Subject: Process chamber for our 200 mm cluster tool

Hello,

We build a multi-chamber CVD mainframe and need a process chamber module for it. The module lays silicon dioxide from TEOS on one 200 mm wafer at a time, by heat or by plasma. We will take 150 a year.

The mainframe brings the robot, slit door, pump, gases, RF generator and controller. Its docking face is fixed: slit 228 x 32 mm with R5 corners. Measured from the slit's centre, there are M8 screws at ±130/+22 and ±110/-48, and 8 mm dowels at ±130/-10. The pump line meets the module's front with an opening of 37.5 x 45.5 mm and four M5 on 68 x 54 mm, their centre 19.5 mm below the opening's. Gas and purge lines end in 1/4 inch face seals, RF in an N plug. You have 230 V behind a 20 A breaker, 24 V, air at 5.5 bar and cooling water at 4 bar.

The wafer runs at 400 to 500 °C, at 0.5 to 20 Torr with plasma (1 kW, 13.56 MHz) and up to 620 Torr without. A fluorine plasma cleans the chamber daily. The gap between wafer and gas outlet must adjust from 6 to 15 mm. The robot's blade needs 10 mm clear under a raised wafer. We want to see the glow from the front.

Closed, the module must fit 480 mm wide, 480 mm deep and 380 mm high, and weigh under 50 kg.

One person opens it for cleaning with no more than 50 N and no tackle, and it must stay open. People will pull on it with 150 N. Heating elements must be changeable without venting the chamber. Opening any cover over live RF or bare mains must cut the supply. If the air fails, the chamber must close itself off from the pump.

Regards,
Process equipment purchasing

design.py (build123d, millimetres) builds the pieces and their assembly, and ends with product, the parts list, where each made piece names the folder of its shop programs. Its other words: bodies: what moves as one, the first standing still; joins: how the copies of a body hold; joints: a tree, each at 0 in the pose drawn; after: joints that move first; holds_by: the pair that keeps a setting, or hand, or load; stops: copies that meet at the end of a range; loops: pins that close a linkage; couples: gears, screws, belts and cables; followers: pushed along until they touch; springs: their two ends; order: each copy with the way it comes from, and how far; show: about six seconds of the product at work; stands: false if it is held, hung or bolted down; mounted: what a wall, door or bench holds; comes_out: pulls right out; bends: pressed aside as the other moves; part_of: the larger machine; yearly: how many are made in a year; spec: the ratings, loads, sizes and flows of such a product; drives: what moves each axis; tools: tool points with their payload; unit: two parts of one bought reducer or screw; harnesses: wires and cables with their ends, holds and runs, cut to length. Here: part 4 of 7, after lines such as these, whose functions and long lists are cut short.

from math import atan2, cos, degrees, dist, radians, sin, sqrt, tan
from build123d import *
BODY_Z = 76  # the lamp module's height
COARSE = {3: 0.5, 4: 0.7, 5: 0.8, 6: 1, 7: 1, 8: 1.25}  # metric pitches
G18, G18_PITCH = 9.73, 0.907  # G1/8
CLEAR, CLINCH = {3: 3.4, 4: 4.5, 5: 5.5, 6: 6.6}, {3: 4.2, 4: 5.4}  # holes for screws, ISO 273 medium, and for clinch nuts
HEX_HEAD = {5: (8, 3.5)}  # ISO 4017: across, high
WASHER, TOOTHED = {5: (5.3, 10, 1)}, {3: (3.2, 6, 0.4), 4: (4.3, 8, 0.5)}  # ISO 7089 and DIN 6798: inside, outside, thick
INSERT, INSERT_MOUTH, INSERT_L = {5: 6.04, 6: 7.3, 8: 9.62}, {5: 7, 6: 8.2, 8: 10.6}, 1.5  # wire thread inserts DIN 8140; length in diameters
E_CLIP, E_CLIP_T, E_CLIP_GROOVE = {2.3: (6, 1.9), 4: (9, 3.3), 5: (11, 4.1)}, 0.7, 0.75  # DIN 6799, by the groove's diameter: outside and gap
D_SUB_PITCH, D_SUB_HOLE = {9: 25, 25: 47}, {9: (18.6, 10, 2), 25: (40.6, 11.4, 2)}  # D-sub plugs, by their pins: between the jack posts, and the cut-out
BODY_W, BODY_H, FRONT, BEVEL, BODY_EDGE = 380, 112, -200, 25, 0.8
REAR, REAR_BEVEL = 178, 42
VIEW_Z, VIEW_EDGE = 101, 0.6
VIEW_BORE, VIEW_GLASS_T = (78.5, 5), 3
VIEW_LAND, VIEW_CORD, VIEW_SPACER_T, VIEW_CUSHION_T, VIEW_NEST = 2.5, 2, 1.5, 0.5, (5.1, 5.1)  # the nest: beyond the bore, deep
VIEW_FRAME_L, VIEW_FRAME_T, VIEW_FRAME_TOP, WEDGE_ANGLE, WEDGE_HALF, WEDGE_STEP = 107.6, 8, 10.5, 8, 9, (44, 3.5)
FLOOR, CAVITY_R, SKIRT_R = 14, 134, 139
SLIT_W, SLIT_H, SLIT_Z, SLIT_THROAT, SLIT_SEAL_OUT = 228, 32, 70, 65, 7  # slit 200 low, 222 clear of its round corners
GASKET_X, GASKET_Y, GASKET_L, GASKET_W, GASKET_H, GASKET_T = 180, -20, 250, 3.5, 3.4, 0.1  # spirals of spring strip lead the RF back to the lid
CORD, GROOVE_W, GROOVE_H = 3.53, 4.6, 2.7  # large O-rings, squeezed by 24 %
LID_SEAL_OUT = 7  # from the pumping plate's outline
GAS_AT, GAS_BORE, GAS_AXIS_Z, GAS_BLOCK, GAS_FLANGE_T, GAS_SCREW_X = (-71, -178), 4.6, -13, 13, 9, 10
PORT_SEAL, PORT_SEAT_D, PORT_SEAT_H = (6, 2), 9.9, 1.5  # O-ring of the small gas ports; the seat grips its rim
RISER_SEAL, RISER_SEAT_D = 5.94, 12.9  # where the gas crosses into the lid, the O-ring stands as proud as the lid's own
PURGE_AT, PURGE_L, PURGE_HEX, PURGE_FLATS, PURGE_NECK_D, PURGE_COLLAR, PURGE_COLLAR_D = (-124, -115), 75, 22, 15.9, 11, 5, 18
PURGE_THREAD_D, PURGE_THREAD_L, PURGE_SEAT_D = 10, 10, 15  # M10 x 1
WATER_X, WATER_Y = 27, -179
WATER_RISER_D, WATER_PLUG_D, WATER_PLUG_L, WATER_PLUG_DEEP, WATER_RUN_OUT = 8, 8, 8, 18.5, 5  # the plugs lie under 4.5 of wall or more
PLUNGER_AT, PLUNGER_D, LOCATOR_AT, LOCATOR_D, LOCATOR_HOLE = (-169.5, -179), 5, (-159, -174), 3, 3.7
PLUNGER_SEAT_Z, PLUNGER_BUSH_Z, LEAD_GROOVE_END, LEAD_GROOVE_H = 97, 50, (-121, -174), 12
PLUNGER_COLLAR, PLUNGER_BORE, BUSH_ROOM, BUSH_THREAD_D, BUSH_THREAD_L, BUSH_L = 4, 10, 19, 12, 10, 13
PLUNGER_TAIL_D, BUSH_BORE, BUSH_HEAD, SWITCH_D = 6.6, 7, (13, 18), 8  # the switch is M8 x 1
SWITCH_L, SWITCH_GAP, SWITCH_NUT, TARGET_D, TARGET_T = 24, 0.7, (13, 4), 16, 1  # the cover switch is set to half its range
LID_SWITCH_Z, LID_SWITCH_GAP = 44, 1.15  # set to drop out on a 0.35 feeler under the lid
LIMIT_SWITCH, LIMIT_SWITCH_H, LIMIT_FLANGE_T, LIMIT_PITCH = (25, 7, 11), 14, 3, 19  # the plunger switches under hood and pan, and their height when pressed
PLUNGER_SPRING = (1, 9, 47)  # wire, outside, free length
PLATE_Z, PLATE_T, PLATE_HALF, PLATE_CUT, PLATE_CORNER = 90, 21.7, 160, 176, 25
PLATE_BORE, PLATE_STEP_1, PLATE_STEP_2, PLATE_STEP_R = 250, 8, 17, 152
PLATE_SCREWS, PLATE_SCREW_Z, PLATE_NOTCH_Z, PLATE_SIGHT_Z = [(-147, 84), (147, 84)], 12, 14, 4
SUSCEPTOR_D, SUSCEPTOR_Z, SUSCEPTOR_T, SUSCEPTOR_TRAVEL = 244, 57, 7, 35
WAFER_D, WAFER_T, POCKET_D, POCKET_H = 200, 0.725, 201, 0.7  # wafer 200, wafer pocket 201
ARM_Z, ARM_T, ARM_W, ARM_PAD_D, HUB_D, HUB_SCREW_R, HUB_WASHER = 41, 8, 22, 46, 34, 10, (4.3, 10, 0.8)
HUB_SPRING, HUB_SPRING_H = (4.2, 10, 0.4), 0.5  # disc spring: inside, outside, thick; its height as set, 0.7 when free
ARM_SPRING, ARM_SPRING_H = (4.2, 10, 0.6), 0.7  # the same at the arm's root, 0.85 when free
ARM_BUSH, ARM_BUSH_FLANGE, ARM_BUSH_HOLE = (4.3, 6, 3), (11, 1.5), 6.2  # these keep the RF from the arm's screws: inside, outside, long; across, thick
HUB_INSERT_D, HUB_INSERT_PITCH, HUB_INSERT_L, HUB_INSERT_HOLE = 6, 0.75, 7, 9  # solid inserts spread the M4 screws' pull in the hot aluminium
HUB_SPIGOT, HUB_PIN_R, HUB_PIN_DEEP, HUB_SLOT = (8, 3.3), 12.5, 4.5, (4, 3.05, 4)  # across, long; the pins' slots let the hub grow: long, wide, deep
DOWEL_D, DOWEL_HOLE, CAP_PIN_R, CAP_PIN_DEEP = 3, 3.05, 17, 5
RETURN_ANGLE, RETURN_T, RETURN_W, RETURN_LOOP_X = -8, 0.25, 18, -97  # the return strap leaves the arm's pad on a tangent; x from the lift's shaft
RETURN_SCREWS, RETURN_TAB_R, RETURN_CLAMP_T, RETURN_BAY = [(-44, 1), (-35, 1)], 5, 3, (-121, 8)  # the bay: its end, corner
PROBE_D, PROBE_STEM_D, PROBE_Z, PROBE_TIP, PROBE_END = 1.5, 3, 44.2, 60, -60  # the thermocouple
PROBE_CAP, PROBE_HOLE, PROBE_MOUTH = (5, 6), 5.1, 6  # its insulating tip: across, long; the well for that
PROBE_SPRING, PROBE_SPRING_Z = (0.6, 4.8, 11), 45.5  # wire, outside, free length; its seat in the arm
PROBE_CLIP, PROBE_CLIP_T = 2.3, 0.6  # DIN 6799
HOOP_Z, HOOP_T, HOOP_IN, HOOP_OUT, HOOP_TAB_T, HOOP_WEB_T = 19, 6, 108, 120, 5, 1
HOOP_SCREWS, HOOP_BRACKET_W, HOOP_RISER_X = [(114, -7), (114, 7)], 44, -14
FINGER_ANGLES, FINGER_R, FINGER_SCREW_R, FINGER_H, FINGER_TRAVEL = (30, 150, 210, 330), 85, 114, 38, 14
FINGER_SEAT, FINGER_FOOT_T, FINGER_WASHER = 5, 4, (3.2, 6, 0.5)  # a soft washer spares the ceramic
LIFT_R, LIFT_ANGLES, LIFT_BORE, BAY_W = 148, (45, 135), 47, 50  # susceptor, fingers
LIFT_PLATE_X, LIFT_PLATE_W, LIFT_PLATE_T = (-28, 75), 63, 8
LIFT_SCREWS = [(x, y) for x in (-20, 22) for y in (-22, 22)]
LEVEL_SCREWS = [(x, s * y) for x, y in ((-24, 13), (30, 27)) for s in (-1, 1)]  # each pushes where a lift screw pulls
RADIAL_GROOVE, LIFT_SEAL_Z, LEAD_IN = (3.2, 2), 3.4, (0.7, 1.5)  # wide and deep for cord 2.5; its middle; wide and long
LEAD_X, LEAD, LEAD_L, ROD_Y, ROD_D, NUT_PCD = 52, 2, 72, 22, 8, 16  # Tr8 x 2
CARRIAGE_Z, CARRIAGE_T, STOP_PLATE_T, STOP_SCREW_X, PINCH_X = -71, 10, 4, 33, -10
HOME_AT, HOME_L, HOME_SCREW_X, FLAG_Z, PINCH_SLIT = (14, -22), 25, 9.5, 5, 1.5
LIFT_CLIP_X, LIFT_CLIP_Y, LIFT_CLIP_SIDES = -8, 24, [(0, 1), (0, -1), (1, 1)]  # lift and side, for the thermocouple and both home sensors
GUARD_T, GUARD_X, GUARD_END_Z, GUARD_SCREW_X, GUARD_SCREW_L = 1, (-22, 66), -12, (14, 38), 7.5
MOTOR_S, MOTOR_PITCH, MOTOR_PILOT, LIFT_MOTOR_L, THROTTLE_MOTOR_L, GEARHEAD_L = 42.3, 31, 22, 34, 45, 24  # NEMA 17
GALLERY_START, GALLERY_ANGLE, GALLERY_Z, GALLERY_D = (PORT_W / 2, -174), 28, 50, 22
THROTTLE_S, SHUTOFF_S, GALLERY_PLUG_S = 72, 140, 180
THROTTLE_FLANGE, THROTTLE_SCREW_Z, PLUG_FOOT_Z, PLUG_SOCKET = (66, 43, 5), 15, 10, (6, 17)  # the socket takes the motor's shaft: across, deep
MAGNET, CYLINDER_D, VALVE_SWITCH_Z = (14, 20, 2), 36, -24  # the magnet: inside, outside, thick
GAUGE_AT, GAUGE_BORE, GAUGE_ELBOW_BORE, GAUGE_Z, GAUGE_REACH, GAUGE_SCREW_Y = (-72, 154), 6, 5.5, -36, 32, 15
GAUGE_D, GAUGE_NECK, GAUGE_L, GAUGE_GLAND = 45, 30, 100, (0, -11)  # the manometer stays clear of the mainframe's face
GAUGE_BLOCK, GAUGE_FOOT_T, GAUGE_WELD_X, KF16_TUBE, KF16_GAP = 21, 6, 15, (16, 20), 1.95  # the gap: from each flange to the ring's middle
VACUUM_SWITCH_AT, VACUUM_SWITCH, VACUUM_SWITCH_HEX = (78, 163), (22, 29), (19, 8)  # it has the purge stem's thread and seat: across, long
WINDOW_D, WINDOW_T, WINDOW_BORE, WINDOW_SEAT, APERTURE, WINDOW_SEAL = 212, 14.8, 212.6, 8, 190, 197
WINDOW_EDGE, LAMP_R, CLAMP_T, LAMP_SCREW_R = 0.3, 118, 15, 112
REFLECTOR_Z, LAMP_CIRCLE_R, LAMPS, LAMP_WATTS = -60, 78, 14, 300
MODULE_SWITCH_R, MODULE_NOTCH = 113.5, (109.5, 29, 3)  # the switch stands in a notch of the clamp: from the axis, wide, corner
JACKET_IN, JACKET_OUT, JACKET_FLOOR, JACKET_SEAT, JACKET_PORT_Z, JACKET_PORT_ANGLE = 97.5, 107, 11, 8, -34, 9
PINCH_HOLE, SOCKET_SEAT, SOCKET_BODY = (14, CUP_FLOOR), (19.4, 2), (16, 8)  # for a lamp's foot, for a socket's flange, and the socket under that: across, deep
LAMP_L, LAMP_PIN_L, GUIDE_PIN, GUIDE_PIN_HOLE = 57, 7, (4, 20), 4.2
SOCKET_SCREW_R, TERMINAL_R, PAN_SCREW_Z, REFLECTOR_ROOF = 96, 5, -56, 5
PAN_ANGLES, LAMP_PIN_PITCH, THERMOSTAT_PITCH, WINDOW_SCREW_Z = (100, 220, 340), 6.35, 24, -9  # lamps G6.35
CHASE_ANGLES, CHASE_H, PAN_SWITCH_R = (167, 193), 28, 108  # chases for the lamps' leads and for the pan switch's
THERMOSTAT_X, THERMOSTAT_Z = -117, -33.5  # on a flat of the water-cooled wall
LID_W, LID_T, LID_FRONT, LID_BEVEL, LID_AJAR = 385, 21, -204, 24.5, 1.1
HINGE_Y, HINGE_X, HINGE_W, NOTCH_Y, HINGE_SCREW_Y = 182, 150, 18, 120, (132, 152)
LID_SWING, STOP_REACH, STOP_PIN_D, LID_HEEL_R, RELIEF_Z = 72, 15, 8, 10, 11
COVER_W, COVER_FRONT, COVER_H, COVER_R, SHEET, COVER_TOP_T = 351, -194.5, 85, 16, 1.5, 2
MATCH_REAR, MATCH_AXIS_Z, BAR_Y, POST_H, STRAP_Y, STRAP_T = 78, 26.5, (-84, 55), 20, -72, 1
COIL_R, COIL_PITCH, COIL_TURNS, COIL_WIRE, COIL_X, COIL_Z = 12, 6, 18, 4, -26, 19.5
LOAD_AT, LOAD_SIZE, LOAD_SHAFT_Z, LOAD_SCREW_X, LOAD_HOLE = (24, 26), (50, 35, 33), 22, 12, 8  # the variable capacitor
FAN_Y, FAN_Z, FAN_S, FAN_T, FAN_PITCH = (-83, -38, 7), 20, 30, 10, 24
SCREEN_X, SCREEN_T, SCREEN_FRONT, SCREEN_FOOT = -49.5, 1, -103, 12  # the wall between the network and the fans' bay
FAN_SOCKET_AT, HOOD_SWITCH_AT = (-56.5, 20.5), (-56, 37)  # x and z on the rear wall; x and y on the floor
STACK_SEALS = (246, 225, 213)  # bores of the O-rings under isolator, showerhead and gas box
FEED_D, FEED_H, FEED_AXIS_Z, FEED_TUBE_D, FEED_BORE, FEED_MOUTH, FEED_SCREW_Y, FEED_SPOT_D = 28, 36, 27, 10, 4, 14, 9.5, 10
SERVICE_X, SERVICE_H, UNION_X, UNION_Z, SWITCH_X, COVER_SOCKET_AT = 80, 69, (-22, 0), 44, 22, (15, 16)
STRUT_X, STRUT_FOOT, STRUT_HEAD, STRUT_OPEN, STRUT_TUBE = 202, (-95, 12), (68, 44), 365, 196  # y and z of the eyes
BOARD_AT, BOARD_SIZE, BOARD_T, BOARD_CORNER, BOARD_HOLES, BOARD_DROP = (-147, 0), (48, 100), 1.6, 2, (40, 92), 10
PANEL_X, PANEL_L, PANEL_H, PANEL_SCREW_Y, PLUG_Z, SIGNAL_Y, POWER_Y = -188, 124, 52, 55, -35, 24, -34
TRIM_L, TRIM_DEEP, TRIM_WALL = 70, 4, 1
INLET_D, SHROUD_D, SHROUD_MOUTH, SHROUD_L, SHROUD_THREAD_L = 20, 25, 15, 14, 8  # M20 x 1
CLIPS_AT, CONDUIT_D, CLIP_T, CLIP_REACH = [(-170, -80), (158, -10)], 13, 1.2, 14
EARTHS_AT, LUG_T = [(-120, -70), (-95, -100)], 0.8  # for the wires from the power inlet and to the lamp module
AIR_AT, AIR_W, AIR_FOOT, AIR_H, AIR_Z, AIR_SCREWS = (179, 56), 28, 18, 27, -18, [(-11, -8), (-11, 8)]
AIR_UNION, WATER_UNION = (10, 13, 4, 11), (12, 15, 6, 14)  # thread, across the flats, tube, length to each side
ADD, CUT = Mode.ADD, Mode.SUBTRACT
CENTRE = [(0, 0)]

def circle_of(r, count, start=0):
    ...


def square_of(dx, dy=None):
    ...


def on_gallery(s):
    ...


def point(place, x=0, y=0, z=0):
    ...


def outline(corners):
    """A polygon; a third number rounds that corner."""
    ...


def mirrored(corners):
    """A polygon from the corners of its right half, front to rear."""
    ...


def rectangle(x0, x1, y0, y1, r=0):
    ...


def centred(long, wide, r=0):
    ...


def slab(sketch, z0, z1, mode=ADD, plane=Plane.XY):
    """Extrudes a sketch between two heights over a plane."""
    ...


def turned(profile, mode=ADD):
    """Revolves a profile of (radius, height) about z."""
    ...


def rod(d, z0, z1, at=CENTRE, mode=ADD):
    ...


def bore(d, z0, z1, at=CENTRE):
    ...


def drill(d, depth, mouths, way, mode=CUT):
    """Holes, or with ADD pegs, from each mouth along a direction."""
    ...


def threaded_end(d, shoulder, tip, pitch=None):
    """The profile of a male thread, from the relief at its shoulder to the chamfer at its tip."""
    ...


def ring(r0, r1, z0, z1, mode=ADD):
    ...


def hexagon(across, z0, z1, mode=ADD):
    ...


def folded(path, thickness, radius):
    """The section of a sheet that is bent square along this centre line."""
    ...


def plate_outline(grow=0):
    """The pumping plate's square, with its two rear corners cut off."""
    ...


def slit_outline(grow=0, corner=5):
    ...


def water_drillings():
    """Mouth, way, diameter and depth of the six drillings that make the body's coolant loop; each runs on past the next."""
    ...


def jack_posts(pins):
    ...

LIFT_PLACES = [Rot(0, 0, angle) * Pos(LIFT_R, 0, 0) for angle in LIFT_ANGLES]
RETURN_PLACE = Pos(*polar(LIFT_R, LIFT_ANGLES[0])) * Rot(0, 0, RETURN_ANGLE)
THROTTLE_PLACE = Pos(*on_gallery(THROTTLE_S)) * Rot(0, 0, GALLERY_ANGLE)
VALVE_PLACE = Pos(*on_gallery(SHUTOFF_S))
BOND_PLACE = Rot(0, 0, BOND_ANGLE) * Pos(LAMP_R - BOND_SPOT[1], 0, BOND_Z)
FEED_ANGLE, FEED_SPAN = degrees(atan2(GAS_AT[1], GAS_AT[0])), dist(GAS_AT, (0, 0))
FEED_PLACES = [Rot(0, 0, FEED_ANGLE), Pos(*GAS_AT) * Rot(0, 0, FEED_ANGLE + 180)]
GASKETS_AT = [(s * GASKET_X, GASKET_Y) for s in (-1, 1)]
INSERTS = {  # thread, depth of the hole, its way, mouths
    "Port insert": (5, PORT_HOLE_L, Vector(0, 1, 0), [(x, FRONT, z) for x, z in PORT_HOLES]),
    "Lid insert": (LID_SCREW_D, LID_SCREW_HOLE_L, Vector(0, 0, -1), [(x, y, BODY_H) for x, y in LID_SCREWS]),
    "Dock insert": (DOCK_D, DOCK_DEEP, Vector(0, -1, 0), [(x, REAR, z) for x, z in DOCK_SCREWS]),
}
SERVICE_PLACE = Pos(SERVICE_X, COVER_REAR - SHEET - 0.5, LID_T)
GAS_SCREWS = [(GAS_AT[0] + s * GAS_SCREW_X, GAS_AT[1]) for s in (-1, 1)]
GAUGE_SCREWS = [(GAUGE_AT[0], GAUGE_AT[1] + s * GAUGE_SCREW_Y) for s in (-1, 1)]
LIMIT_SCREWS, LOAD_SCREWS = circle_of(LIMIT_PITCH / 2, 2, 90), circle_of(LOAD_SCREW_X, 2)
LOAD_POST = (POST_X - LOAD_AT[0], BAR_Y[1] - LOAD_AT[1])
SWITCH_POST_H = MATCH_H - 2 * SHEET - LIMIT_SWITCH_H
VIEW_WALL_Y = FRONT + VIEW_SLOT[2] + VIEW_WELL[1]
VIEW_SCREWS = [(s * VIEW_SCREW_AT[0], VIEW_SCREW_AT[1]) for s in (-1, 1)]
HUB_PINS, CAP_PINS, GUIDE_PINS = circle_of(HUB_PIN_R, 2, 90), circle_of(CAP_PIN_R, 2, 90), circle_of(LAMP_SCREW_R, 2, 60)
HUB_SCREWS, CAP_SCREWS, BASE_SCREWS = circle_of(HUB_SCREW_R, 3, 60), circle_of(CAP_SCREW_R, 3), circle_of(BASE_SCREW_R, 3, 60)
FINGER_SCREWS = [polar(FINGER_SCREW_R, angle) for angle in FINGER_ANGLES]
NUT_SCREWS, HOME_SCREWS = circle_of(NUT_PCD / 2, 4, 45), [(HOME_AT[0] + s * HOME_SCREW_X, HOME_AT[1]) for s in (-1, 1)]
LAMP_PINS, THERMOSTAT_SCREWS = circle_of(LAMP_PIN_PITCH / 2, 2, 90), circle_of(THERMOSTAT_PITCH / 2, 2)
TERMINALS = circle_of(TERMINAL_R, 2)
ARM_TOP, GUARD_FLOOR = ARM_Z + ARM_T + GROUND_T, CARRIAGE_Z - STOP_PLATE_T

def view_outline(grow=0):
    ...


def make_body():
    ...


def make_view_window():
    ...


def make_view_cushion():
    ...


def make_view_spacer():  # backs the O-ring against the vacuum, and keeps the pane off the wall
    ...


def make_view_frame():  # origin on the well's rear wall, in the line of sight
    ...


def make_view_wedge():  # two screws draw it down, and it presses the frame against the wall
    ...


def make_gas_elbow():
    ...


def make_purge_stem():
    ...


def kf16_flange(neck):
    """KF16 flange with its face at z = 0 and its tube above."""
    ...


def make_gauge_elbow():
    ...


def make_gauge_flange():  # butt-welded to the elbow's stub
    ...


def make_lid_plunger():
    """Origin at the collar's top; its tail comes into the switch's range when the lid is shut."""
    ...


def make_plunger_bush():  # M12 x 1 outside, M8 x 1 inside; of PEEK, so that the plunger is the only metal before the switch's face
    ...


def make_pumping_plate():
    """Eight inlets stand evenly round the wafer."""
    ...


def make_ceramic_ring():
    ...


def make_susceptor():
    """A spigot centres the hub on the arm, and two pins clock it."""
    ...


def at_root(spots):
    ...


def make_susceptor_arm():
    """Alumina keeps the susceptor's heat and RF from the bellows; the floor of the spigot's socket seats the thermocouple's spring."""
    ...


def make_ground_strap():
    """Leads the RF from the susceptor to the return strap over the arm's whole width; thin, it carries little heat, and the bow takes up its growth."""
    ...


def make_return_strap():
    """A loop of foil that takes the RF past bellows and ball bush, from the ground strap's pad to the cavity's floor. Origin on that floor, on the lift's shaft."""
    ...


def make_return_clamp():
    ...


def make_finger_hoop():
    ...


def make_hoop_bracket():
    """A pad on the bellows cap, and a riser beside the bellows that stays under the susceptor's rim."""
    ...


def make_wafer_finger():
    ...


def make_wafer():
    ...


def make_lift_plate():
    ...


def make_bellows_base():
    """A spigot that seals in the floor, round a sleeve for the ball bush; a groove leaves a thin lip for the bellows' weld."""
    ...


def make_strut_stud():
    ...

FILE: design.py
def make_inlet_shroud():
    """Screws onto the power inlet's M20 x 1 thread and covers its solder cups."""
    r, crest, root, mouth = SHROUD_D / 2, INLET_D / 2 - 0.5, INLET_D / 2, SHROUD_MOUTH / 2
    with BuildPart() as shroud:
        turned([(root, 0), (r, 0), (r, SHROUD_L, 2), (mouth, SHROUD_L), (mouth, SHROUD_L - 2), (crest, SHROUD_L - 2), (crest, SHROUD_THREAD_L), (root, SHROUD_THREAD_L)])
    return shroud.part


def make_interconnect_board():
    w, l = BOARD_SIZE
    with BuildPart() as board:
        slab(rectangle(-w / 2, w / 2, -l / 2, l / 2, BOARD_CORNER), 0, BOARD_T)
        bore(3.2, 0, BOARD_T, square_of(*BOARD_HOLES))
    return board.part


def make_air_bracket():
    """Origin at the top of its outer face; the mainframe's air line ends at its union."""
    half = SHEET / 2
    with BuildPart() as bracket:
        slab(folded([(-AIR_FOOT, -half), (-half, -half), (-half, -AIR_H)], SHEET, SHEET), -AIR_W / 2, AIR_W / 2, plane=Plane.XZ)
        fillet(bracket.edges().filter_by(Axis.X).group_by(Axis.Z)[0], 4)
        bore(CLEAR[4], -SHEET, 0, AIR_SCREWS)
        drill(AIR_UNION[0] + 0.2, SHEET, [(0, 0, AIR_Z)], (-1, 0, 0))
    return bracket.part


def make_plunger_spring():
    wire, outside, _ = PLUNGER_SPRING
    return make_sleeve(outside - 2 * wire, outside, PLUNGER_SEAT_Z - PLUNGER_COLLAR - PLUNGER_BUSH_Z - BUSH_L)


# Bought parts

def make_sleeve(inside, outside, length):
    with BuildPart() as sleeve:
        ring(inside / 2, outside / 2, 0, length)
    return sleeve.part


def make_screw(name):
    """ISO 4762 cap, ISO 7380 button, ISO 10642 countersunk or ISO 4017 hexagon screw; a vented one leaves no air trapped under its tip."""
    standard, size = name.split()[:2]
    d, length = (float(n) for n in size[1:].split("x"))
    r, key = d / 2, {3: 2.5, 4: 3, 5: 4, 6: 5}[d]
    if standard == "ISO4762":
        rim, top = {3: 5.5, 4: 7, 5: 8.5, 6: 10}[d] / 2, d
        head = [(r, 0), (rim, 0), (rim, 0.9 * d), (rim - 0.1 * d, top)]
    elif standard == "ISO7380":
        rim, top, key = 0.95 * d, 0.55 * d, key - 0.5
        head = [(r, 0), (rim, 0), (rim, 0.1 * d), (0.75 * d, 0.38 * d), (0.45 * d, top)]
    elif standard == "ISO4017":
        top, head = 0, [(r, 0)]
    else:
        rim, top, key = 1.12 * d, 0, key - 0.5
        head = [(r, r - rim), (rim, top)]
    with BuildPart() as screw:
        turned([(0, -length), (0.8 * r, -length), (r, 0.2 * r - length), *head, (0, top)])
        if standard == "ISO4017":
            hexagon(HEX_HEAD[d][0], 0, HEX_HEAD[d][1])
        else:
            hexagon(key, top - 0.45 * d, top, CUT)
        if name.endswith("vented"):
            bore(d / 4, -length, top)
    return screw.part


def make_set_screw(d, length):
    with BuildPart() as screw:
        rod(d, -length, 0)
        hexagon(d / 2, -0.4 * d, 0, CUT)
    return screw.part


def make_nut(d, across, high):
    with BuildPart() as nut:
        hexagon(across, 0, high)
        bore(d, 0, high)
    return nut.part


def make_toothed_washer(d):
    inside, outside, thick = TOOTHED[d]
    with BuildPart() as washer:
        ring(inside / 2, outside / 2, 0, thick)
        with PolarLocations(outside / 2, 3 * d):
            Box(0.4 * d, 0.1 * d, 2 * thick, mode=CUT)
    return washer.part


def make_clinch_nut(d):
    shank, (outside, high) = CLINCH[d], {3: (6.3, 1.5), 4: (7.9, 2)}[d]
    with BuildPart() as nut:
        turned([(d / 2, -0.9), (shank / 2, -0.9), (shank / 2, 0), (outside / 2, 0), (outside / 2, high), (d / 2, high)])
    return nut.part


def make_standoff(high):
    with BuildPart() as post:
        hexagon(5, 0, high)
        rod(3, -6, 0)
        bore(3, max(high - 6, 1), high)
    return post.part


def make_pin(d, length):
    with BuildPart() as pin:
        rod(d, 0, length)
        chamfer(pin.edges().filter_by(GeomType.CIRCLE), 0.1 * d)
    return pin.part


def make_disc_spring(inside, outside, thick, high):
    with BuildPart() as spring:
        turned([(outside / 2, 0), (outside / 2, thick), (inside / 2, high), (inside / 2, high - thick)])
    return spring.part


def make_arm_bush():
    (inside, outside, long), (flange, thick) = ARM_BUSH, ARM_BUSH_FLANGE
    with BuildPart() as bush:
        turned([(inside / 2, -long), (outside / 2, -long), (outside / 2, 0), (flange / 2, 0), (flange / 2, thick), (inside / 2, thick)])
    return bush.part


def make_e_clip(d, thick=E_CLIP_T):
    outside, gap = E_CLIP[d]
    with BuildPart() as clip:
        ring(d / 2, outside / 2, 0, thick)
        slab(rectangle(0, outside, -gap / 2, gap / 2), 0, thick, CUT)
    return clip.part


def make_thread_insert(d):
    return make_sleeve(d, INSERT[d], INSERT_L * d)


def make_rf_gasket():
    """A spiral of D-section, which is bonded into its groove by the flat."""
    with BuildPart() as spiral:
        for inset, mode in ((0, ADD), (GASKET_T, CUT)):
            half = GASKET_W / 2 - inset
            slab(mirrored([(half, inset, 0.4 - inset), (half, GASKET_H - inset, half - 0.25)]), -GASKET_L / 2, GASKET_L / 2, mode, Plane.XZ)
    return spiral.part


def make_o_ring(name):
    inside, cord = (float(n) for n in name.split()[1].split("x"))
    with BuildPart() as seal:
        Torus((inside + cord) / 2, cord / 2)
    return seal.part


def make_laid_o_ring(groove, cord=CORD):
    """An O-ring as it lies in a groove that isn't round."""
    path = groove.wire()
    with BuildPart() as seal:
        with BuildSketch(Plane(path @ 0, z_dir=path % 0)):
            Circle(cord / 2)
        sweep(path=path)
    return seal.part


def make_flanged_bush(d, length, flange):
    with BuildPart() as bush:
        turned([(d / 2, 1 - length), (d / 2 + 1, 1 - length), (d / 2 + 1, 0), (flange / 2, 0), (flange / 2, 1), (d / 2, 1)])
    return bush.part


def make_water_fitting():
    with BuildPart() as fitting:
        turned([(0, -7), (G18 / 2, -7), (G18 / 2, 0), (7, 0), (7, 2), (4.8, 2), (4.8, 20), (0, 20)])
        hexagon(11, 2, 7)
        hexagon(11, 9, 19)
        bore(4.5, -7, 20)
        bore(6, 9, 20)
    return fitting.part


def make_push_in_fitting(thread, tube, across):
    with BuildPart() as fitting:
        rod(thread, -min(thread - 1, 6), 0)
        hexagon(across, 0, 6)
        rod(across - 0.5, 6, 14)
        rod(tube + 3, 14, 16)
        bore(tube - 1.5, -6, 16)
        bore(tube, 4, 16)
    return fitting.part


def make_bulkhead_union(thread, across, tube, length):
    with BuildPart() as union:
        rod(thread, 2 - length, length - 2)
        rod(tube + 3, -length, length)  # release collars
        hexagon(across, 0, 4)
        bore(tube, -length, length)
    return union.part


def make_gallery_plug():
    with BuildPart() as plug:
        turned([(0, -12), (12, -12), (12, 0), (14.5, 0), (14.5, 4), (0, 4)])
        hexagon(12, -3, 4, CUT)
    return plug.part


def make_stepper_case(length, shaft):
    half = MOTOR_S / 2
    with BuildPart() as case:
        slab(rectangle(-half, half, -half, half), -length, 0)
        chamfer(case.edges().filter_by(Axis.Z), 4.5)
        rod(MOTOR_PILOT, 0, 2)
        bore(shaft + 0.2, -7, 2)
        bore(3, -4.5, 0, square_of(MOTOR_PITCH))
        bore(5.6, -length, 1.2 - length, square_of(MOTOR_PITCH))
    return case.part


def make_lead_screw():
    with BuildPart() as screw:
        turned([(0, -6.8), (4, -6.8), (4, LEAD_L - 1), (3, LEAD_L), (0, LEAD_L)])
    return screw.part


def make_lead_nut():
    with BuildPart() as nut:
        turned([(4, -10), (5.1, -10), (5.1, 0), (11, 0), (11, 3.5), (5.1, 3.5), (5.1, 5), (4, 5)])
        bore(3.5, 0, 3.5, NUT_SCREWS)
    return nut.part


def make_throttle_motor():
    with BuildPart() as case:
        add(make_stepper_case(THROTTLE_MOTOR_L, PLUG_SOCKET[0]))
        ring(MOTOR_S / 2 - 1, MOTOR_S, -GEARHEAD_L, -8, CUT)  # the gearhead is round behind its flange
    return case.part


def make_throttle_motor_shaft():
    r = PLUG_SOCKET[0] / 2
    with BuildPart() as shaft:
        rod(2 * r, -6.8, 19)
        slab(rectangle(-r, r, -r, 0.5 - r), 4, 19, CUT)
    return shaft.part


def make_home_sensor():
    with BuildPart() as sensor:
        slab(rectangle(-HOME_L / 2, HOME_L / 2, -3.2, 3.2, 2), 0, 3)
        for s in (-1, 1):
            slab(Pos(s * 4.5, 0) * rectangle(-2, 2, -3.2, 3.2), 3, 11)
        bore(3.2, 0, 3, circle_of(HOME_SCREW_X, 2))
    return sensor.part


def make_proximity_switch():
    """The sensing face lies at z = 0."""
    with BuildPart() as switch:
        turned([(0, -SWITCH_L), (2.5, -SWITCH_L), (2.5, 2 - SWITCH_L), (SWITCH_D / 2, 2 - SWITCH_L), (SWITCH_D / 2, 0), (0, 0)])
    return switch.part


def make_limit_switch(pressed=LIMIT_SWITCH_H):
    """Drawn with its plunger pressed to this height."""
    long, wide, high = LIMIT_SWITCH
    with BuildPart() as switch:
        slab(centred(wide, long, 2), 0, LIMIT_FLANGE_T)
        slab(centred(wide, long / 2), LIMIT_FLANGE_T, high)
        turned([(0, high), (2, high), (2, pressed, 1), (0, pressed)])
        bore(3.2, 0, LIMIT_FLANGE_T, LIMIT_SCREWS)
    return switch.part


def make_vacuum_switch():
    """Origin on the face that bears on its O-ring."""
    (d, long), (across, high) = VACUUM_SWITCH, VACUUM_SWITCH_HEX
    with BuildPart() as switch:
        turned([(0, -long), (d / 2, -long, 2), (d / 2, -high), (0, -high)])
        hexagon(across, -high, 0)
        turned([(0, 0), *threaded_end(PURGE_THREAD_D, 0, PURGE_THREAD_L, 1), (0, PURGE_THREAD_L)])
        bore(GAS_BORE, -high, PURGE_THREAD_L)
    return switch.part


def make_valve_switch():
    """A reed switch on a band round the cylinder."""
    r = CYLINDER_D / 2
    with BuildPart() as switch:
        ring(r, r + 0.5, -3, 3)
        slab(rectangle(-3.5, 3.5, r + 0.1, r + 6.5, 1), -12, 8)
    return switch.part


def make_fan():
    half = FAN_S / 2
    with BuildPart() as fan:
        slab(rectangle(-half, half, -half, half, 2.5), 0, FAN_T)
        bore(FAN_S - 1.5, 0, FAN_T)
        bore(3.2, 0, FAN_T, square_of(FAN_PITCH))
        rod(half, 0, FAN_T)
        with PolarLocations(half - 4.2, 4, 45):
            Box(8, 1.5, 1.2, align=(Align.CENTER, Align.CENTER, Align.MIN))
        with Locations((0, 0, FAN_T / 2 + 0.5)), PolarLocations(half - 5, 7):
            Box(7, 7, 0.6, rotation=(50, 0, 0))
    return fan.part


def make_panel_socket(thread, flange, front, back):
    with BuildPart() as socket:
        rod(thread, -back, front)
        hexagon(flange, 0, 3)
        bore(0.7 * thread, 4, front)
    return socket.part


def make_rf_jack():  # N jack, 5/8-24
    with BuildPart() as jack:
        rod(15.88, -7, 17)
        hexagon(20, 0, 3)
        rod(3.1, BAR_Y[1] - MATCH_REAR - 3, -7)
        bore(8.1, 7.8, 17)
        ring(0.85, 1.5, 7.8, 13)
    return jack.part


def make_d_sub(pins):
    half = D_SUB_PITCH[pins] / 2
    with BuildPart() as plug:
        slab(centred(12.4, 2 * half + 6, 1), -4.5, 0)
        for wall, z, mode in ((0, 0, ADD), (0.5, 0.5, CUT)):
            x, wide, narrow, r = 4.2 - wall, half - 4 - wall, half - 5.5 - wall, 2 - wall
            slab(outline([(-x, -wide, r), (x, -narrow, r), (x, narrow, r), (-x, wide, r)]), z, 6, mode)
        rod(1, 0.5, 5.5, [(-1.4 if k % 2 == 0 else 1.4, 1.385 * (k - pins // 2)) for k in range(pins)])
        slab(centred(10, 2 * half - 8, 2), -9, -4.5)
        bore(3, -4.5, 0, jack_posts(pins))
    return plug.part


def make_rf_post(d):
    """A ceramic capacitor or insulator, tapped M3 at both ends."""
    with BuildPart() as post:
        turned([(0, 0), (d / 2, 0, 1.5), (d / 2, POST_H, 1.5), (0, POST_H)])
        bore(3, 0, 6)
        bore(3, POST_H - 6, POST_H)
    return post.part

def make_load_capacitor():
    """Frame and rotor are earthed; the stator's terminal stands out behind."""
    (long, wide, high), (x, y), axis = LOAD_SIZE, LOAD_POST, LOAD_SHAFT_Z - SHEET
    with BuildPart() as capacitor:
        slab(centred(long, wide), 0, high)
        slab(centred(long - 4, wide), 6, high, CUT)
        drill(20, long - 4, [(2 - long / 2, 0, axis)], (1, 0, 0), ADD)  # the plates
        slab(centred(long - 10, wide), 6, axis)
        slab(rectangle(x - 4, x + 4, wide / 2, y + 4), POST_H - 6, POST_H)
        for d, reach in ((10, 6), (6.35, 12)):  # friction lock and slotted shaft
            drill(d, reach, [(long / 2, 0, axis)], (1, 0, 0), ADD)
        slab(rectangle(long / 2 + 10, long, -0.5, 0.5), 0, high, CUT)
        bore(3, POST_H - 6, POST_H, [LOAD_POST])
        bore(3, 0, 5.5, LOAD_SCREWS)
    return capacitor.part


def make_lamp():
    top = LAMP_L - LAMP_PIN_L
    with BuildPart() as lamp:
        turned([(0, 0), (5, 0), (5, 12), (8, 17, 2), (8, top - 3, 5), (1.5, top - 2), (1, top), (0, top)])
        rod(1.25, -LAMP_PIN_L, 0, LAMP_PINS)
    return lamp.part


def make_lamp_socket():
    """Origin under its flange, level with the reflector's underside."""
    r, low = SOCKET_BODY[0] / 2, -SOCKET_BODY[1]
    with BuildPart() as socket:
        turned([(0, low), (r, low), (r, 0), (9.5, 0), (9.5, 2), (6, 2), (6, 0), (0, 0)])
        bore(3, low, low + 5.5, TERMINALS)
        bore(1.25, -LAMP_PIN_L - 0.5, 0, LAMP_PINS)
    return socket.part


def make_thermostat():
    with BuildPart() as switch:
        slab(rectangle(-16, 16, -4, 4, 3.5), 0, 1)
        turned([(0, 0), (8.5, 0), (8.5, 4.5), (7.5, 4.5), (7.5, 11), (0, 11)])
        for s in (-1, 1):
            slab(Pos(0, 5 * s) * rectangle(-3.15, 3.15, -0.4, 0.4), 11, 20)
        bore(3.4, 0, 1, THERMOSTAT_SCREWS)
    return switch.part


def make_thermocouple():
    """The sheath meets its lead inside the stem, which passes the cap's hole. The tip conducts heat but no RF."""
    stem_top, clip, (cap, cap_l) = ARM_Z + 1 - PROBE_Z, ARM_Z - PROBE_Z, PROBE_CAP
    tip = PROBE_TIP - PROBE_Z
    with BuildPart() as probe:
        with BuildLine():
            FilletPolyline((0, 0, tip - 1), (0, 0, 0), (LIFT_R, 0, 0), (LIFT_R, 0, clip - 2), radius=3)
        with BuildSketch(Plane.XY.offset(tip - 1)):
            Circle(PROBE_D / 2)
        sweep()
        rod(cap, tip - cap_l, tip)
        for d, z0, z1 in ((PROBE_STEM_D, PROBE_END - PROBE_Z, clip - PROBE_CLIP_T), (PROBE_CLIP, clip - PROBE_CLIP_T, clip), (PROBE_STEM_D, clip, stem_top)):
            rod(d, z0, z1, at_root(CENTRE))
    return probe.part


def make_probe_spring():
    wire, outside, _ = PROBE_SPRING
    return make_sleeve(outside - 2 * wire, outside, PROBE_TIP - PROBE_CAP[1] - PROBE_SPRING_Z)


def make_manometer():
    r, cell = GAUGE_D / 2, GAUGE_NECK + 22
    with BuildPart() as gauge:
        add(kf16_flange(GAUGE_NECK))
        turned([(0, GAUGE_NECK), (r - 2.5, GAUGE_NECK, 3), (r - 2.5, cell), (r, cell), (r, GAUGE_L - 6, 2), (0, GAUGE_L - 6)])
        rod(9, GAUGE_L - 6, GAUGE_L, [GAUGE_GLAND])
        bore(4, GAUGE_L - 9, GAUGE_L, [(0, 10)])  # zero trimmer
    return gauge.part


def make_centring_ring():  # KF16 ring
    with BuildPart() as centring:
        turned([(7.5, -3.95), (8.5, -3.95), (8.5, -KF16_GAP), (14, -KF16_GAP, 1.5), (14, KF16_GAP, 1.5), (8.5, KF16_GAP), (8.5, 3.95), (7.5, 3.95)])
    return centring.part


def make_kf_clamp_half(side):
    with BuildPart() as half:
        rod(45, -8, 8)
        slab(rectangle(14.5, 36.5, -9, 9), -8, 8)
        rod(12, -8, 8, [(-26.5, 0)])
        turned([(0, -8), (11, -8), (11, -6.04), (17, -4.43), (17, 4.43), (11, 6.04), (11, 8), (0, 8)], CUT)
        slab(rectangle(0, 37, -1, 1), -8, 8, CUT)
        slab(Pos(0, -15 * side) * rectangle(-40, 40, -15, 15), -8, 8, CUT)
        if side < 0:  # bolt and wing nut
            drill(5, 34, [(30.5, 9, 0)], (0, -1, 0), ADD)
            drill(11, 8, [(30.5, -9, 0)], (0, -1, 0), ADD)
            slab(rectangle(29, 32, -23, -13), -13, 13)
        else:
            drill(5.2, 9, [(30.5, 9, 0)], (0, -1, 0))
    return half.part


def make_strut_tube():
    """The eye lies at the origin with its pin along x; the tube runs along z."""
    with BuildPart() as tube:
        turned([(0, 16), (7.5, 16, 2), (7.5, STRUT_TUBE, 2), (3.05, STRUT_TUBE), (3.05, STRUT_TUBE - 15), (6.5, STRUT_TUBE - 15), (6.5, 20), (0, 20)])
        slab(outline([(-6, -6, 5.9), (6, -6, 5.9), (6, 6), (4, 16), (-4, 16), (-6, 6)]), -3, 3, plane=Plane.YZ)
        drill(6.1, 6, [(-3, 0, 0)], (1, 0, 0))
    return tube.part


def make_strut_rod():
    piston = STRUT_OPEN - STRUT_TUBE + 15
    with BuildPart() as plunger:
        turned([(0, 16), (3, 16), (3, piston), (6.45, piston), (6.45, piston + 6), (0, piston + 6)])
        slab(outline([(-6, -6, 5.9), (6, -6, 5.9), (6, 6), (4, 16), (-4, 16), (-6, 6)]), -3, 3, plane=Plane.YZ)
        drill(6.1, 6, [(-3, 0, 0)], (1, 0, 0))
    return plunger.part


def make_p_clip(d):
    """The loop lies about y; the tab is screwed up against the body, at z = 0."""
    axis = [(0, -5, -CLIP_T - d / 2)]
    with BuildPart() as clip:
        drill(d + 2.2, 10, axis, (0, 1, 0), ADD)
        slab(rectangle(0, CLIP_REACH + 5, -5, 5), -2 * CLIP_T, 0)
        drill(d, 10, axis, (0, 1, 0))
        bore(4.4, -2 * CLIP_T, 0, [(CLIP_REACH, 0)])
    return clip.part


def make_edge_trim():
    """A channel that grips a sheet's edge, which lies along x."""
    half = GUARD_T / 2
    with BuildPart() as trim:
        slab(rectangle(-half - TRIM_WALL, half + TRIM_WALL, -TRIM_DEEP, TRIM_WALL, 0.8), -TRIM_L / 2, TRIM_L / 2, plane=Plane.YZ)
        slab(rectangle(-TRIM_L, TRIM_L, -half, half), -TRIM_DEEP, 0, CUT)
    return trim.part


def make_interlock_plug():
    """The lead enters at z = 0."""
    with BuildPart() as plug:
        slab(rectangle(-5.5, 5.5, -3, 3, 0.8), 0, 6)
        slab(rectangle(-3.5, 3.5, -2.5, 2.5, 0.8), 6, 9)
        for s in (-1, 1):
            slab(Pos(s * 6, 0) * rectangle(-1, 1, -1.5, 1.5), 3, 8)
        bore(2, 3, 9, [(-1.8, 0), (1.8, 0)])
    return plug.part


# Places in the product

CHAMBER = Pos(0, 0, BODY_Z)
HINGE = CHAMBER * Pos(0, HINGE_Y, BODY_H + LID_T / 2)
LID = HINGE * Rot(-LID_AJAR, 0, 0) * Pos(0, -HINGE_Y, -LID_T / 2)
MATCH, SERVICE = LID * Pos(0, 0, LID_T + COVER_H), LID * SERVICE_PLACE
DOWN, FORWARD, BACK, LEFT, RIGHT = Rot(180, 0, 0), Rot(90, 0, 0), Rot(-90, 0, 0), Rot(0, -90, 0), Rot(0, 90, 0)
SIDES = [(-1, LEFT), (1, RIGHT)]
LIFTS = [CHAMBER * place for place in LIFT_PLACES]
ARM = CHAMBER * Rot(0, 0, LIFT_ANGLES[0])
LIFT_CLIPS = [LIFTS[k] * Pos(LIFT_CLIP_X, s * LIFT_CLIP_Y, -LIFT_PLATE_T) for k, s in LIFT_CLIP_SIDES]
FANS = [MATCH * Pos(SCREEN_X, y, FAN_Z) * LEFT for y in FAN_Y]
FAN_SOCKET = MATCH * Pos(FAN_SOCKET_AT[0], MATCH_REAR, FAN_SOCKET_AT[1]) * BACK
COVER_SOCKET = SERVICE * Pos(COVER_SOCKET_AT[0], 0, COVER_SOCKET_AT[1]) * BACK * Rot(0, 0, 90)
SLUG_SEAT, RETURN = MATCH * Pos(COIL_X, MATCH_REAR, COIL_Z) * BACK, CHAMBER * RETURN_PLACE * Pos(0, 0, FLOOR)
MODULE_SWITCH, VACUUM_PORT = CHAMBER * Pos(-MODULE_SWITCH_R, 0) * DOWN, CHAMBER * Pos(*VACUUM_SWITCH_AT)
HOOD_SWITCH, PAN_SWITCH = MATCH * Pos(*HOOD_SWITCH_AT, SHEET + SWITCH_POST_H), CHAMBER * Pos(-PAN_SWITCH_R, 0, REFLECTOR_Z) * DOWN
VIEW = CHAMBER * Pos(0, VIEW_WALL_Y, VIEW_Z)
VIEW_PANE = VIEW * Pos(0, VIEW_CUSHION_T - VIEW_NEST[1], 0) * BACK
THROTTLE, VALVE, PLUNGER = CHAMBER * THROTTLE_PLACE, CHAMBER * VALVE_PLACE, CHAMBER * Pos(*PLUNGER_AT)
GAUGE_JOINT = CHAMBER * Pos(GAUGE_AT[0] + GAUGE_REACH + KF16_GAP, GAUGE_AT[1], GAUGE_Z) * RIGHT
FEED_TUBE = LID * FEED_PLACES[0] * Pos(FEED_SPAN / 2, 0, LID_T + FEED_AXIS_Z) * RIGHT
JACKET_PORTS = [CHAMBER * Rot(0, 0, s * JACKET_PORT_ANGLE) * Pos(LAMP_R - 1, 0, JACKET_PORT_Z) * RIGHT for s in (-1, 1)]
LAMP_PLACES = [CHAMBER * Rot(0, 0, 360 * k / LAMPS) * Pos(LAMP_CIRCLE_R, 0, REFLECTOR_Z) for k in range(LAMPS)]
SIGNAL, POWER = (CHAMBER * Pos(PANEL_X, y, PLUG_Z) * LEFT for y in (SIGNAL_Y, POWER_Y))
THERMOSTAT = CHAMBER * Pos(THERMOSTAT_X, 0, THERMOSTAT_Z) * LEFT
EARTHS = [*[CHAMBER * Pos(*at) * DOWN for at in EARTHS_AT], CHAMBER * BOND_PLACE * RIGHT]
PAN_PLACES = [CHAMBER * Rot(0, 0, angle) * Pos(LAMP_R, 0, PAN_SCREW_Z) * RIGHT for angle in PAN_ANGLES]
AIR_INLET = CHAMBER * Pos(*AIR_AT, AIR_Z) * RIGHT
RED_PLUG = CHAMBER * Pos(-172, -199, -8) * Rot(0, 30, 0)
STRUT_ENDS = [(Vector(point(CHAMBER, s * STRUT_X, *STRUT_FOOT)), Vector(point(LID, s * STRUT_X, *STRUT_HEAD))) for s in (-1, 1)]
LID_OPEN, STRUT_OUT = LID_SWING - LID_AJAR, STRUT_OPEN - dist(*STRUT_ENDS[0])

SCREWS = {
    "Handle screw": "ISO4762 M4x14", "Gas elbow screw": "ISO4762 M3x16", "Gauge elbow screw": "ISO4762 M4x12",
    "Plate screw": "ISO4762 M4x20 vented", "Hub screw": "ISO4762 M4x16 vented", "Arm screw": "ISO4762 M4x16 vented",
    "Hoop bracket screw": "ISO4762 M4x10 vented", "Hoop screw": "ISO10642 M4x12 vented", "Finger screw": "ISO4762 M3x8 vented",
    "Lift screw": "ISO4762 M4x16", "Base screw": "ISO4762 M3x12", "Motor screw": "ISO4762 M3x12", "Pinch screw": "ISO4762 M4x20",
    "Carriage screw": "ISO4762 M3x10", "Stop plate screw": "ISO10642 M4x10", "Sensor screw": "ISO4762 M3x6", "Stop screw": "ISO4017 M5x40",
    "Throttle screw": "ISO4762 M4x20", "Throttle motor screw": "ISO4762 M3x12", "Valve screw": "ISO4762 M4x25",
    "Window screw": "ISO4762 M4x16", "Reflector screw": "ISO4762 M4x50", "Socket ring screw": "ISO4762 M3x8", "Bus screw": "ISO7380 M3x6",
    "Thermostat screw": "ISO4762 M3x5", "Pan screw": "ISO7380 M3x8", "Wedge screw": "ISO4762 M3x20", "Switch screw": "ISO4762 M3x8",
    "Hinge screw": "ISO4762 M6x25", "Strut bracket screw": "ISO4762 M5x20", "Showerhead screw": "ISO4762 M4x10",
    "Blocker screw": "ISO10642 M3x12 vented", "Stack screw": "ISO4762 M5x35", "Feed screw": "ISO4762 M4x40", "Service screw": "ISO4762 M4x10",
    "Cover screw": "ISO7380 M4x10", "Match screw": "ISO4762 M4x8", "Hood screw": "ISO7380 M3x6",
    "Post screw": "ISO4762 M3x5", "Bar screw": "ISO4762 M3x14", "Strap screw": "ISO4762 M3x5", "Fan screw": "ISO7380 M3x12", "Guard screw": "ISO7380 M3x6",
    "Panel screw": "ISO4762 M4x8", "Board screw": "ISO4762 M3x6", "Clip screw": "ISO4762 M4x10", "Earth screw": "ISO4762 M4x6",
    "Return screw": "ISO4762 M4x10 vented", "Contact screw": "ISO4762 M3x6", "Bush screw": "ISO4762 M3x6",
}
SEALS = {
    "Window seal": f"ORING {WINDOW_SEAL}x{CORD}", "Isolator seal": f"ORING {STACK_SEALS[0]}x{CORD}",
    "Showerhead seal": f"ORING {STACK_SEALS[1]}x{CORD}", "Gas box seal": f"ORING {STACK_SEALS[2]}x{CORD}",
    "Port seal": "ORING {}x{}".format(*PORT_SEAL), "Riser seal": f"ORING {RISER_SEAL}x{CORD}", "Purge seal": "ORING 11x2", "Feed tube seal": "ORING 7.6x1.5",
    "Lift seal": "ORING 43x2.5", "Probe seal": "ORING 3x2", "Throttle seal": "ORING 28x2.5", "Throttle stem seal": "ORING 10x2",
    "Valve seal": "ORING 30x2.5", "Valve stem seal": "ORING 8x2", "Poppet seal": "ORING 21x2.5", "Piston seal": "ORING 26.6x2",
    "Cylinder seal": "ORING 33x1.5",
}

if __name__ == "__main__":
    stock = {name: make_screw(size) for name, size in SCREWS.items()} | {name: make_o_ring(size) for name, size in SEALS.items()}
    proud = CORD / 2 - GROOVE_H  # a large O-ring's middle over the face that holds its groove
    hug = (GROOVE_W - CORD) / 2 + 0.05  # stretched onto the inner wall of its groove
    port_proud = PORT_SEAL[1] / 2 - PORT_SEAT_H
    carriage_top, finger_foot = CARRIAGE_Z + CARRIAGE_T, HOOP_Z + FINGER_SEAT + FINGER_FOOT_T

    def each(piece, places):
        return [place * piece for place in places]

    def spread(piece, frames, spots, z, turn=Location()):
        """A copy at each spot, at one height, in each frame."""
        return each(piece, [frame * Pos(x, y, z) * turn for frame in frames for x, y in spots])

    def at_lead(spots):
        return [(LEAD_X + x, y) for x, y in spots]

    def inserts(name):
        """Each lies one pitch under the face."""
        d, _, way, mouths = INSERTS[name]
        return each(make_thread_insert(d), [CHAMBER * Plane(way * COARSE[d] + mouth, z_dir=way).location for mouth in mouths])

    rods_at = at_lead([(0, -ROD_Y), (0, ROD_Y)])
    guard_screws = [lift * Pos(x, s * (LIFT_PLATE_W / 2 + GUARD_T), -LIFT_PLATE_T / 2) * Rot(-90 * s, 0, 0) for lift in LIFTS for s in (-1, 1) for x in GUARD_SCREW_X]
    water_plugs = [CHAMBER * Plane(mouth + way * (WATER_PLUG_DEEP - WATER_PLUG_L), z_dir=way).location for mouth, way, *_ in water_drillings()]
    feeds = [LID * place for place in FEED_PLACES]
    pad_top = ARM_TOP + RETURN_T
    washer_top = pad_top + ARM_BUSH_FLANGE[1] + HUB_WASHER[2]
    water_fitting, strut_stud, thin_nut, small_socket = make_water_fitting(), make_strut_stud(), make_nut(SWITCH_D, *SWITCH_NUT), make_d_sub(9)
    studs = [frame * Pos(s * BODY_W / 2, *eye) * out for frame, eye in ((CHAMBER, STRUT_FOOT), (LID, STRUT_HEAD)) for s, out in SIDES]

    assembly = Compound(children=[
        CHAMBER * make_body(),  # Body-1
        *each(make_pin(WATER_PLUG_D + 0.08, WATER_PLUG_L), water_plugs),  # Drilling plug
        CHAMBER * Pos(*on_gallery(GALLERY_PLUG_S), GALLERY_Z) * Rot(0, 0, GALLERY_ANGLE) * RIGHT * make_gallery_plug(),  # Gallery plug-1
        *inserts("Port insert"),  # Port insert
        *inserts("Lid insert"),  # Lid insert
        *inserts("Dock insert"),  # Dock insert
        *spread(make_rf_gasket(), [CHAMBER], GASKETS_AT, BODY_H - GROOVE_H),  # RF gasket
        VIEW * make_view_frame(),  # View frame-1
        VIEW_PANE * Pos(0, 0, -VIEW_CUSHION_T) * make_view_cushion(),  # View cushion-1
        VIEW_PANE * make_view_window(),  # View window-1
        VIEW_PANE * Pos(0, 0, VIEW_GLASS_T) * make_view_spacer(),  # View spacer-1
        VIEW_PANE * Pos(0, 0, VIEW_GLASS_T + 0.8) * make_laid_o_ring(view_outline(VIEW_LAND + VIEW_CORD / 2), VIEW_CORD),  # View seal-1
        VIEW * make_view_wedge(),  # View wedge-1
        *spread(stock["Wedge screw"], [VIEW], VIEW_SCREWS, WEDGE_STEP[1]),  # Wedge screw
        CHAMBER * Pos(0, 0, BODY_H + proud) * make_laid_o_ring(plate_outline(LID_SEAL_OUT - hug)),  # Lid seal-1
        CHAMBER * Pos(0, REAR + proud, SLIT_Z) * BACK * make_laid_o_ring(slit_outline(SLIT_SEAL_OUT - hug)),  # Slit seal-1
        *spread(water_fitting, [CHAMBER], [(-WATER_X, WATER_Y), (WATER_X, WATER_Y)], 0, DOWN),  # Water fitting
        CHAMBER * Pos(*GAS_AT) * make_gas_elbow(),  # Gas elbow-1
        *spread(stock["Gas elbow screw"], [CHAMBER], GAS_SCREWS, -GAS_FLANGE_T, DOWN),  # Gas elbow screw
        *spread(stock["Port seal"], [CHAMBER], [GAS_AT, GAUGE_AT], port_proud),  # Port seal
        CHAMBER * Pos(*GAS_AT, BODY_H + proud) * stock["Riser seal"],  # Riser seal-1
        CHAMBER * Pos(*PURGE_AT) * make_purge_stem(),  # Purge stem-1
        *spread(stock["Purge seal"], [CHAMBER], [PURGE_AT, VACUUM_SWITCH_AT], -port_proud),  # Purge seal
        VACUUM_PORT * make_vacuum_switch(),  # Vacuum switch-1
        CHAMBER * Pos(*GAUGE_AT) * make_gauge_elbow(),  # Gauge elbow-1
        CHAMBER * Pos(GAUGE_AT[0] + GAUGE_REACH, GAUGE_AT[1], GAUGE_Z) * LEFT * make_gauge_flange(),  # Gauge flange-1
        *spread(stock["Gauge elbow screw"], [CHAMBER], GAUGE_SCREWS, -GAUGE_FOOT_T, DOWN),  # Gauge elbow screw
        GAUGE_JOINT * make_centring_ring(),  # Centring ring-1
        GAUGE_JOINT * make_kf_clamp_half(-1),  # KF clamp-1
        GAUGE_JOINT * make_kf_clamp_half(1),  # KF clamp jaw-1
        GAUGE_JOINT * Pos(0, 0, KF16_GAP) * make_manometer(),  # Manometer-1
        PLUNGER * Pos(0, 0, PLUNGER_SEAT_Z) * make_lid_plunger(),  # Lid plunger-1
        PLUNGER * Pos(0, 0, PLUNGER_BUSH_Z + BUSH_L) * make_plunger_spring(),  # Plunger spring-1
        PLUNGER * Pos(0, 0, PLUNGER_BUSH_Z) * make_plunger_bush(),  # Plunger bush-1
        PLUNGER * Pos(0, 0, LID_SWITCH_Z) * make_proximity_switch(),  # Lid switch-1
        RED_PLUG * make_interlock_plug(),  # Interlock plug-1

        CHAMBER * Pos(0, 0, PLATE_Z) * make_pumping_plate(),  # Pumping plate-1
        *spread(stock["Plate screw"], [CHAMBER], PLATE_SCREWS, PLATE_Z + PLATE_SCREW_Z),  # Plate screw
        CHAMBER * Pos(0, 0, PLATE_Z + PLATE_STEP_2) * make_ceramic_ring(),  # Ceramic ring-1
        ARM * Pos(0, 0, SUSCEPTOR_Z) * make_susceptor(),  # Susceptor-1
        ARM * Pos(0, 0, ARM_Z) * make_susceptor_arm(),  # Susceptor arm-1
        ARM * Pos(0, 0, PROBE_Z) * make_thermocouple(),  # Thermocouple-1
        ARM * Pos(0, 0, PROBE_SPRING_Z) * make_probe_spring(),  # Probe spring-1
        ARM * Pos(0, 0, ARM_Z + ARM_T) * make_ground_strap(),  # Ground strap-1
        *spread(make_sleeve(*HUB_WASHER), [ARM], HUB_SCREWS, ARM_Z, DOWN),  # Hub washer
        *spread(make_disc_spring(*HUB_SPRING, HUB_SPRING_H), [ARM], HUB_SCREWS, ARM_Z - HUB_WASHER[2], DOWN),  # Hub spring
        *spread(stock["Hub screw"], [ARM], HUB_SCREWS, ARM_Z - HUB_WASHER[2] - HUB_SPRING_H, DOWN),  # Hub screw
        *spread(make_sleeve(4, HUB_INSERT_D, HUB_INSERT_L), [ARM], HUB_SCREWS, ARM_TOP + 0.3),  # Hub insert
        *spread(make_pin(DOWEL_D, 8), [ARM], HUB_PINS, ARM_TOP + HUB_PIN_DEEP, DOWN),  # Hub pin
        *spread(make_pin(DOWEL_D, 10), LIFTS, CAP_PINS, ARM_Z - CAP_PIN_DEEP),  # Cap pin
        RETURN * make_return_strap(),  # Return strap-1
        RETURN * Pos(0, 0, RETURN_T) * make_return_clamp(),  # Return clamp-1
        *spread(stock["Return screw"], [RETURN], RETURN_SCREWS, RETURN_T + RETURN_CLAMP_T),  # Return screw
        *spread(make_arm_bush(), LIFTS[:1], CAP_SCREWS, pad_top),  # Arm bush
        *spread(make_sleeve(*HUB_WASHER), LIFTS[:1], CAP_SCREWS, pad_top + ARM_BUSH_FLANGE[1]),  # Arm washer
        *spread(make_disc_spring(*ARM_SPRING, ARM_SPRING_H), LIFTS[:1], CAP_SCREWS, washer_top),  # Arm spring
        *spread(stock["Arm screw"], LIFTS[:1], CAP_SCREWS, washer_top + ARM_SPRING_H),  # Arm screw
        CHAMBER * Pos(0, 0, HOOP_Z) * make_finger_hoop(),  # Finger hoop-1
        LIFTS[1] * Pos(0, 0, ARM_Z) * make_hoop_bracket(),  # Hoop bracket-1
        *spread(stock["Hoop screw"], [CHAMBER * Rot(0, 0, LIFT_ANGLES[1])], HOOP_SCREWS, HOOP_Z, DOWN),  # Hoop screw
        *spread(make_wafer_finger(), [CHAMBER * Rot(0, 0, a) for a in FINGER_ANGLES], [(FINGER_R, 0)], HOOP_Z + FINGER_SEAT),  # Wafer finger
        *spread(make_sleeve(*FINGER_WASHER), [CHAMBER], FINGER_SCREWS, finger_foot),  # Finger washer
        *spread(stock["Finger screw"], [CHAMBER], FINGER_SCREWS, finger_foot + FINGER_WASHER[2]),  # Finger screw
        *spread(stock["Hoop bracket screw"], LIFTS[1:], CAP_SCREWS, ARM_Z + HOOP_TAB_T),  # Hoop bracket screw
        CHAMBER * Pos(0, 0, SUSCEPTOR_Z + SUSCEPTOR_T - POCKET_H) * make_wafer(),  # Wafer-1

        *each(make_lift_plate(), LIFTS),  # Lift plate
        *spread(stock["Lift screw"], LIFTS, LIFT_SCREWS, -LIFT_PLATE_T, DOWN),  # Lift screw
        *spread(make_set_screw(4, LIFT_PLATE_T), LIFTS, LEVEL_SCREWS, -LIFT_PLATE_T, DOWN),  # Levelling screw
        *each(make_bellows_base(), LIFTS),  # Bellows base
        *spread(stock["Base screw"], LIFTS, BASE_SCREWS, -LIFT_PLATE_T, DOWN),  # Base screw
        *spread(stock["Lift seal"], LIFTS, CENTRE, LIFT_SEAL_Z),  # Lift seal
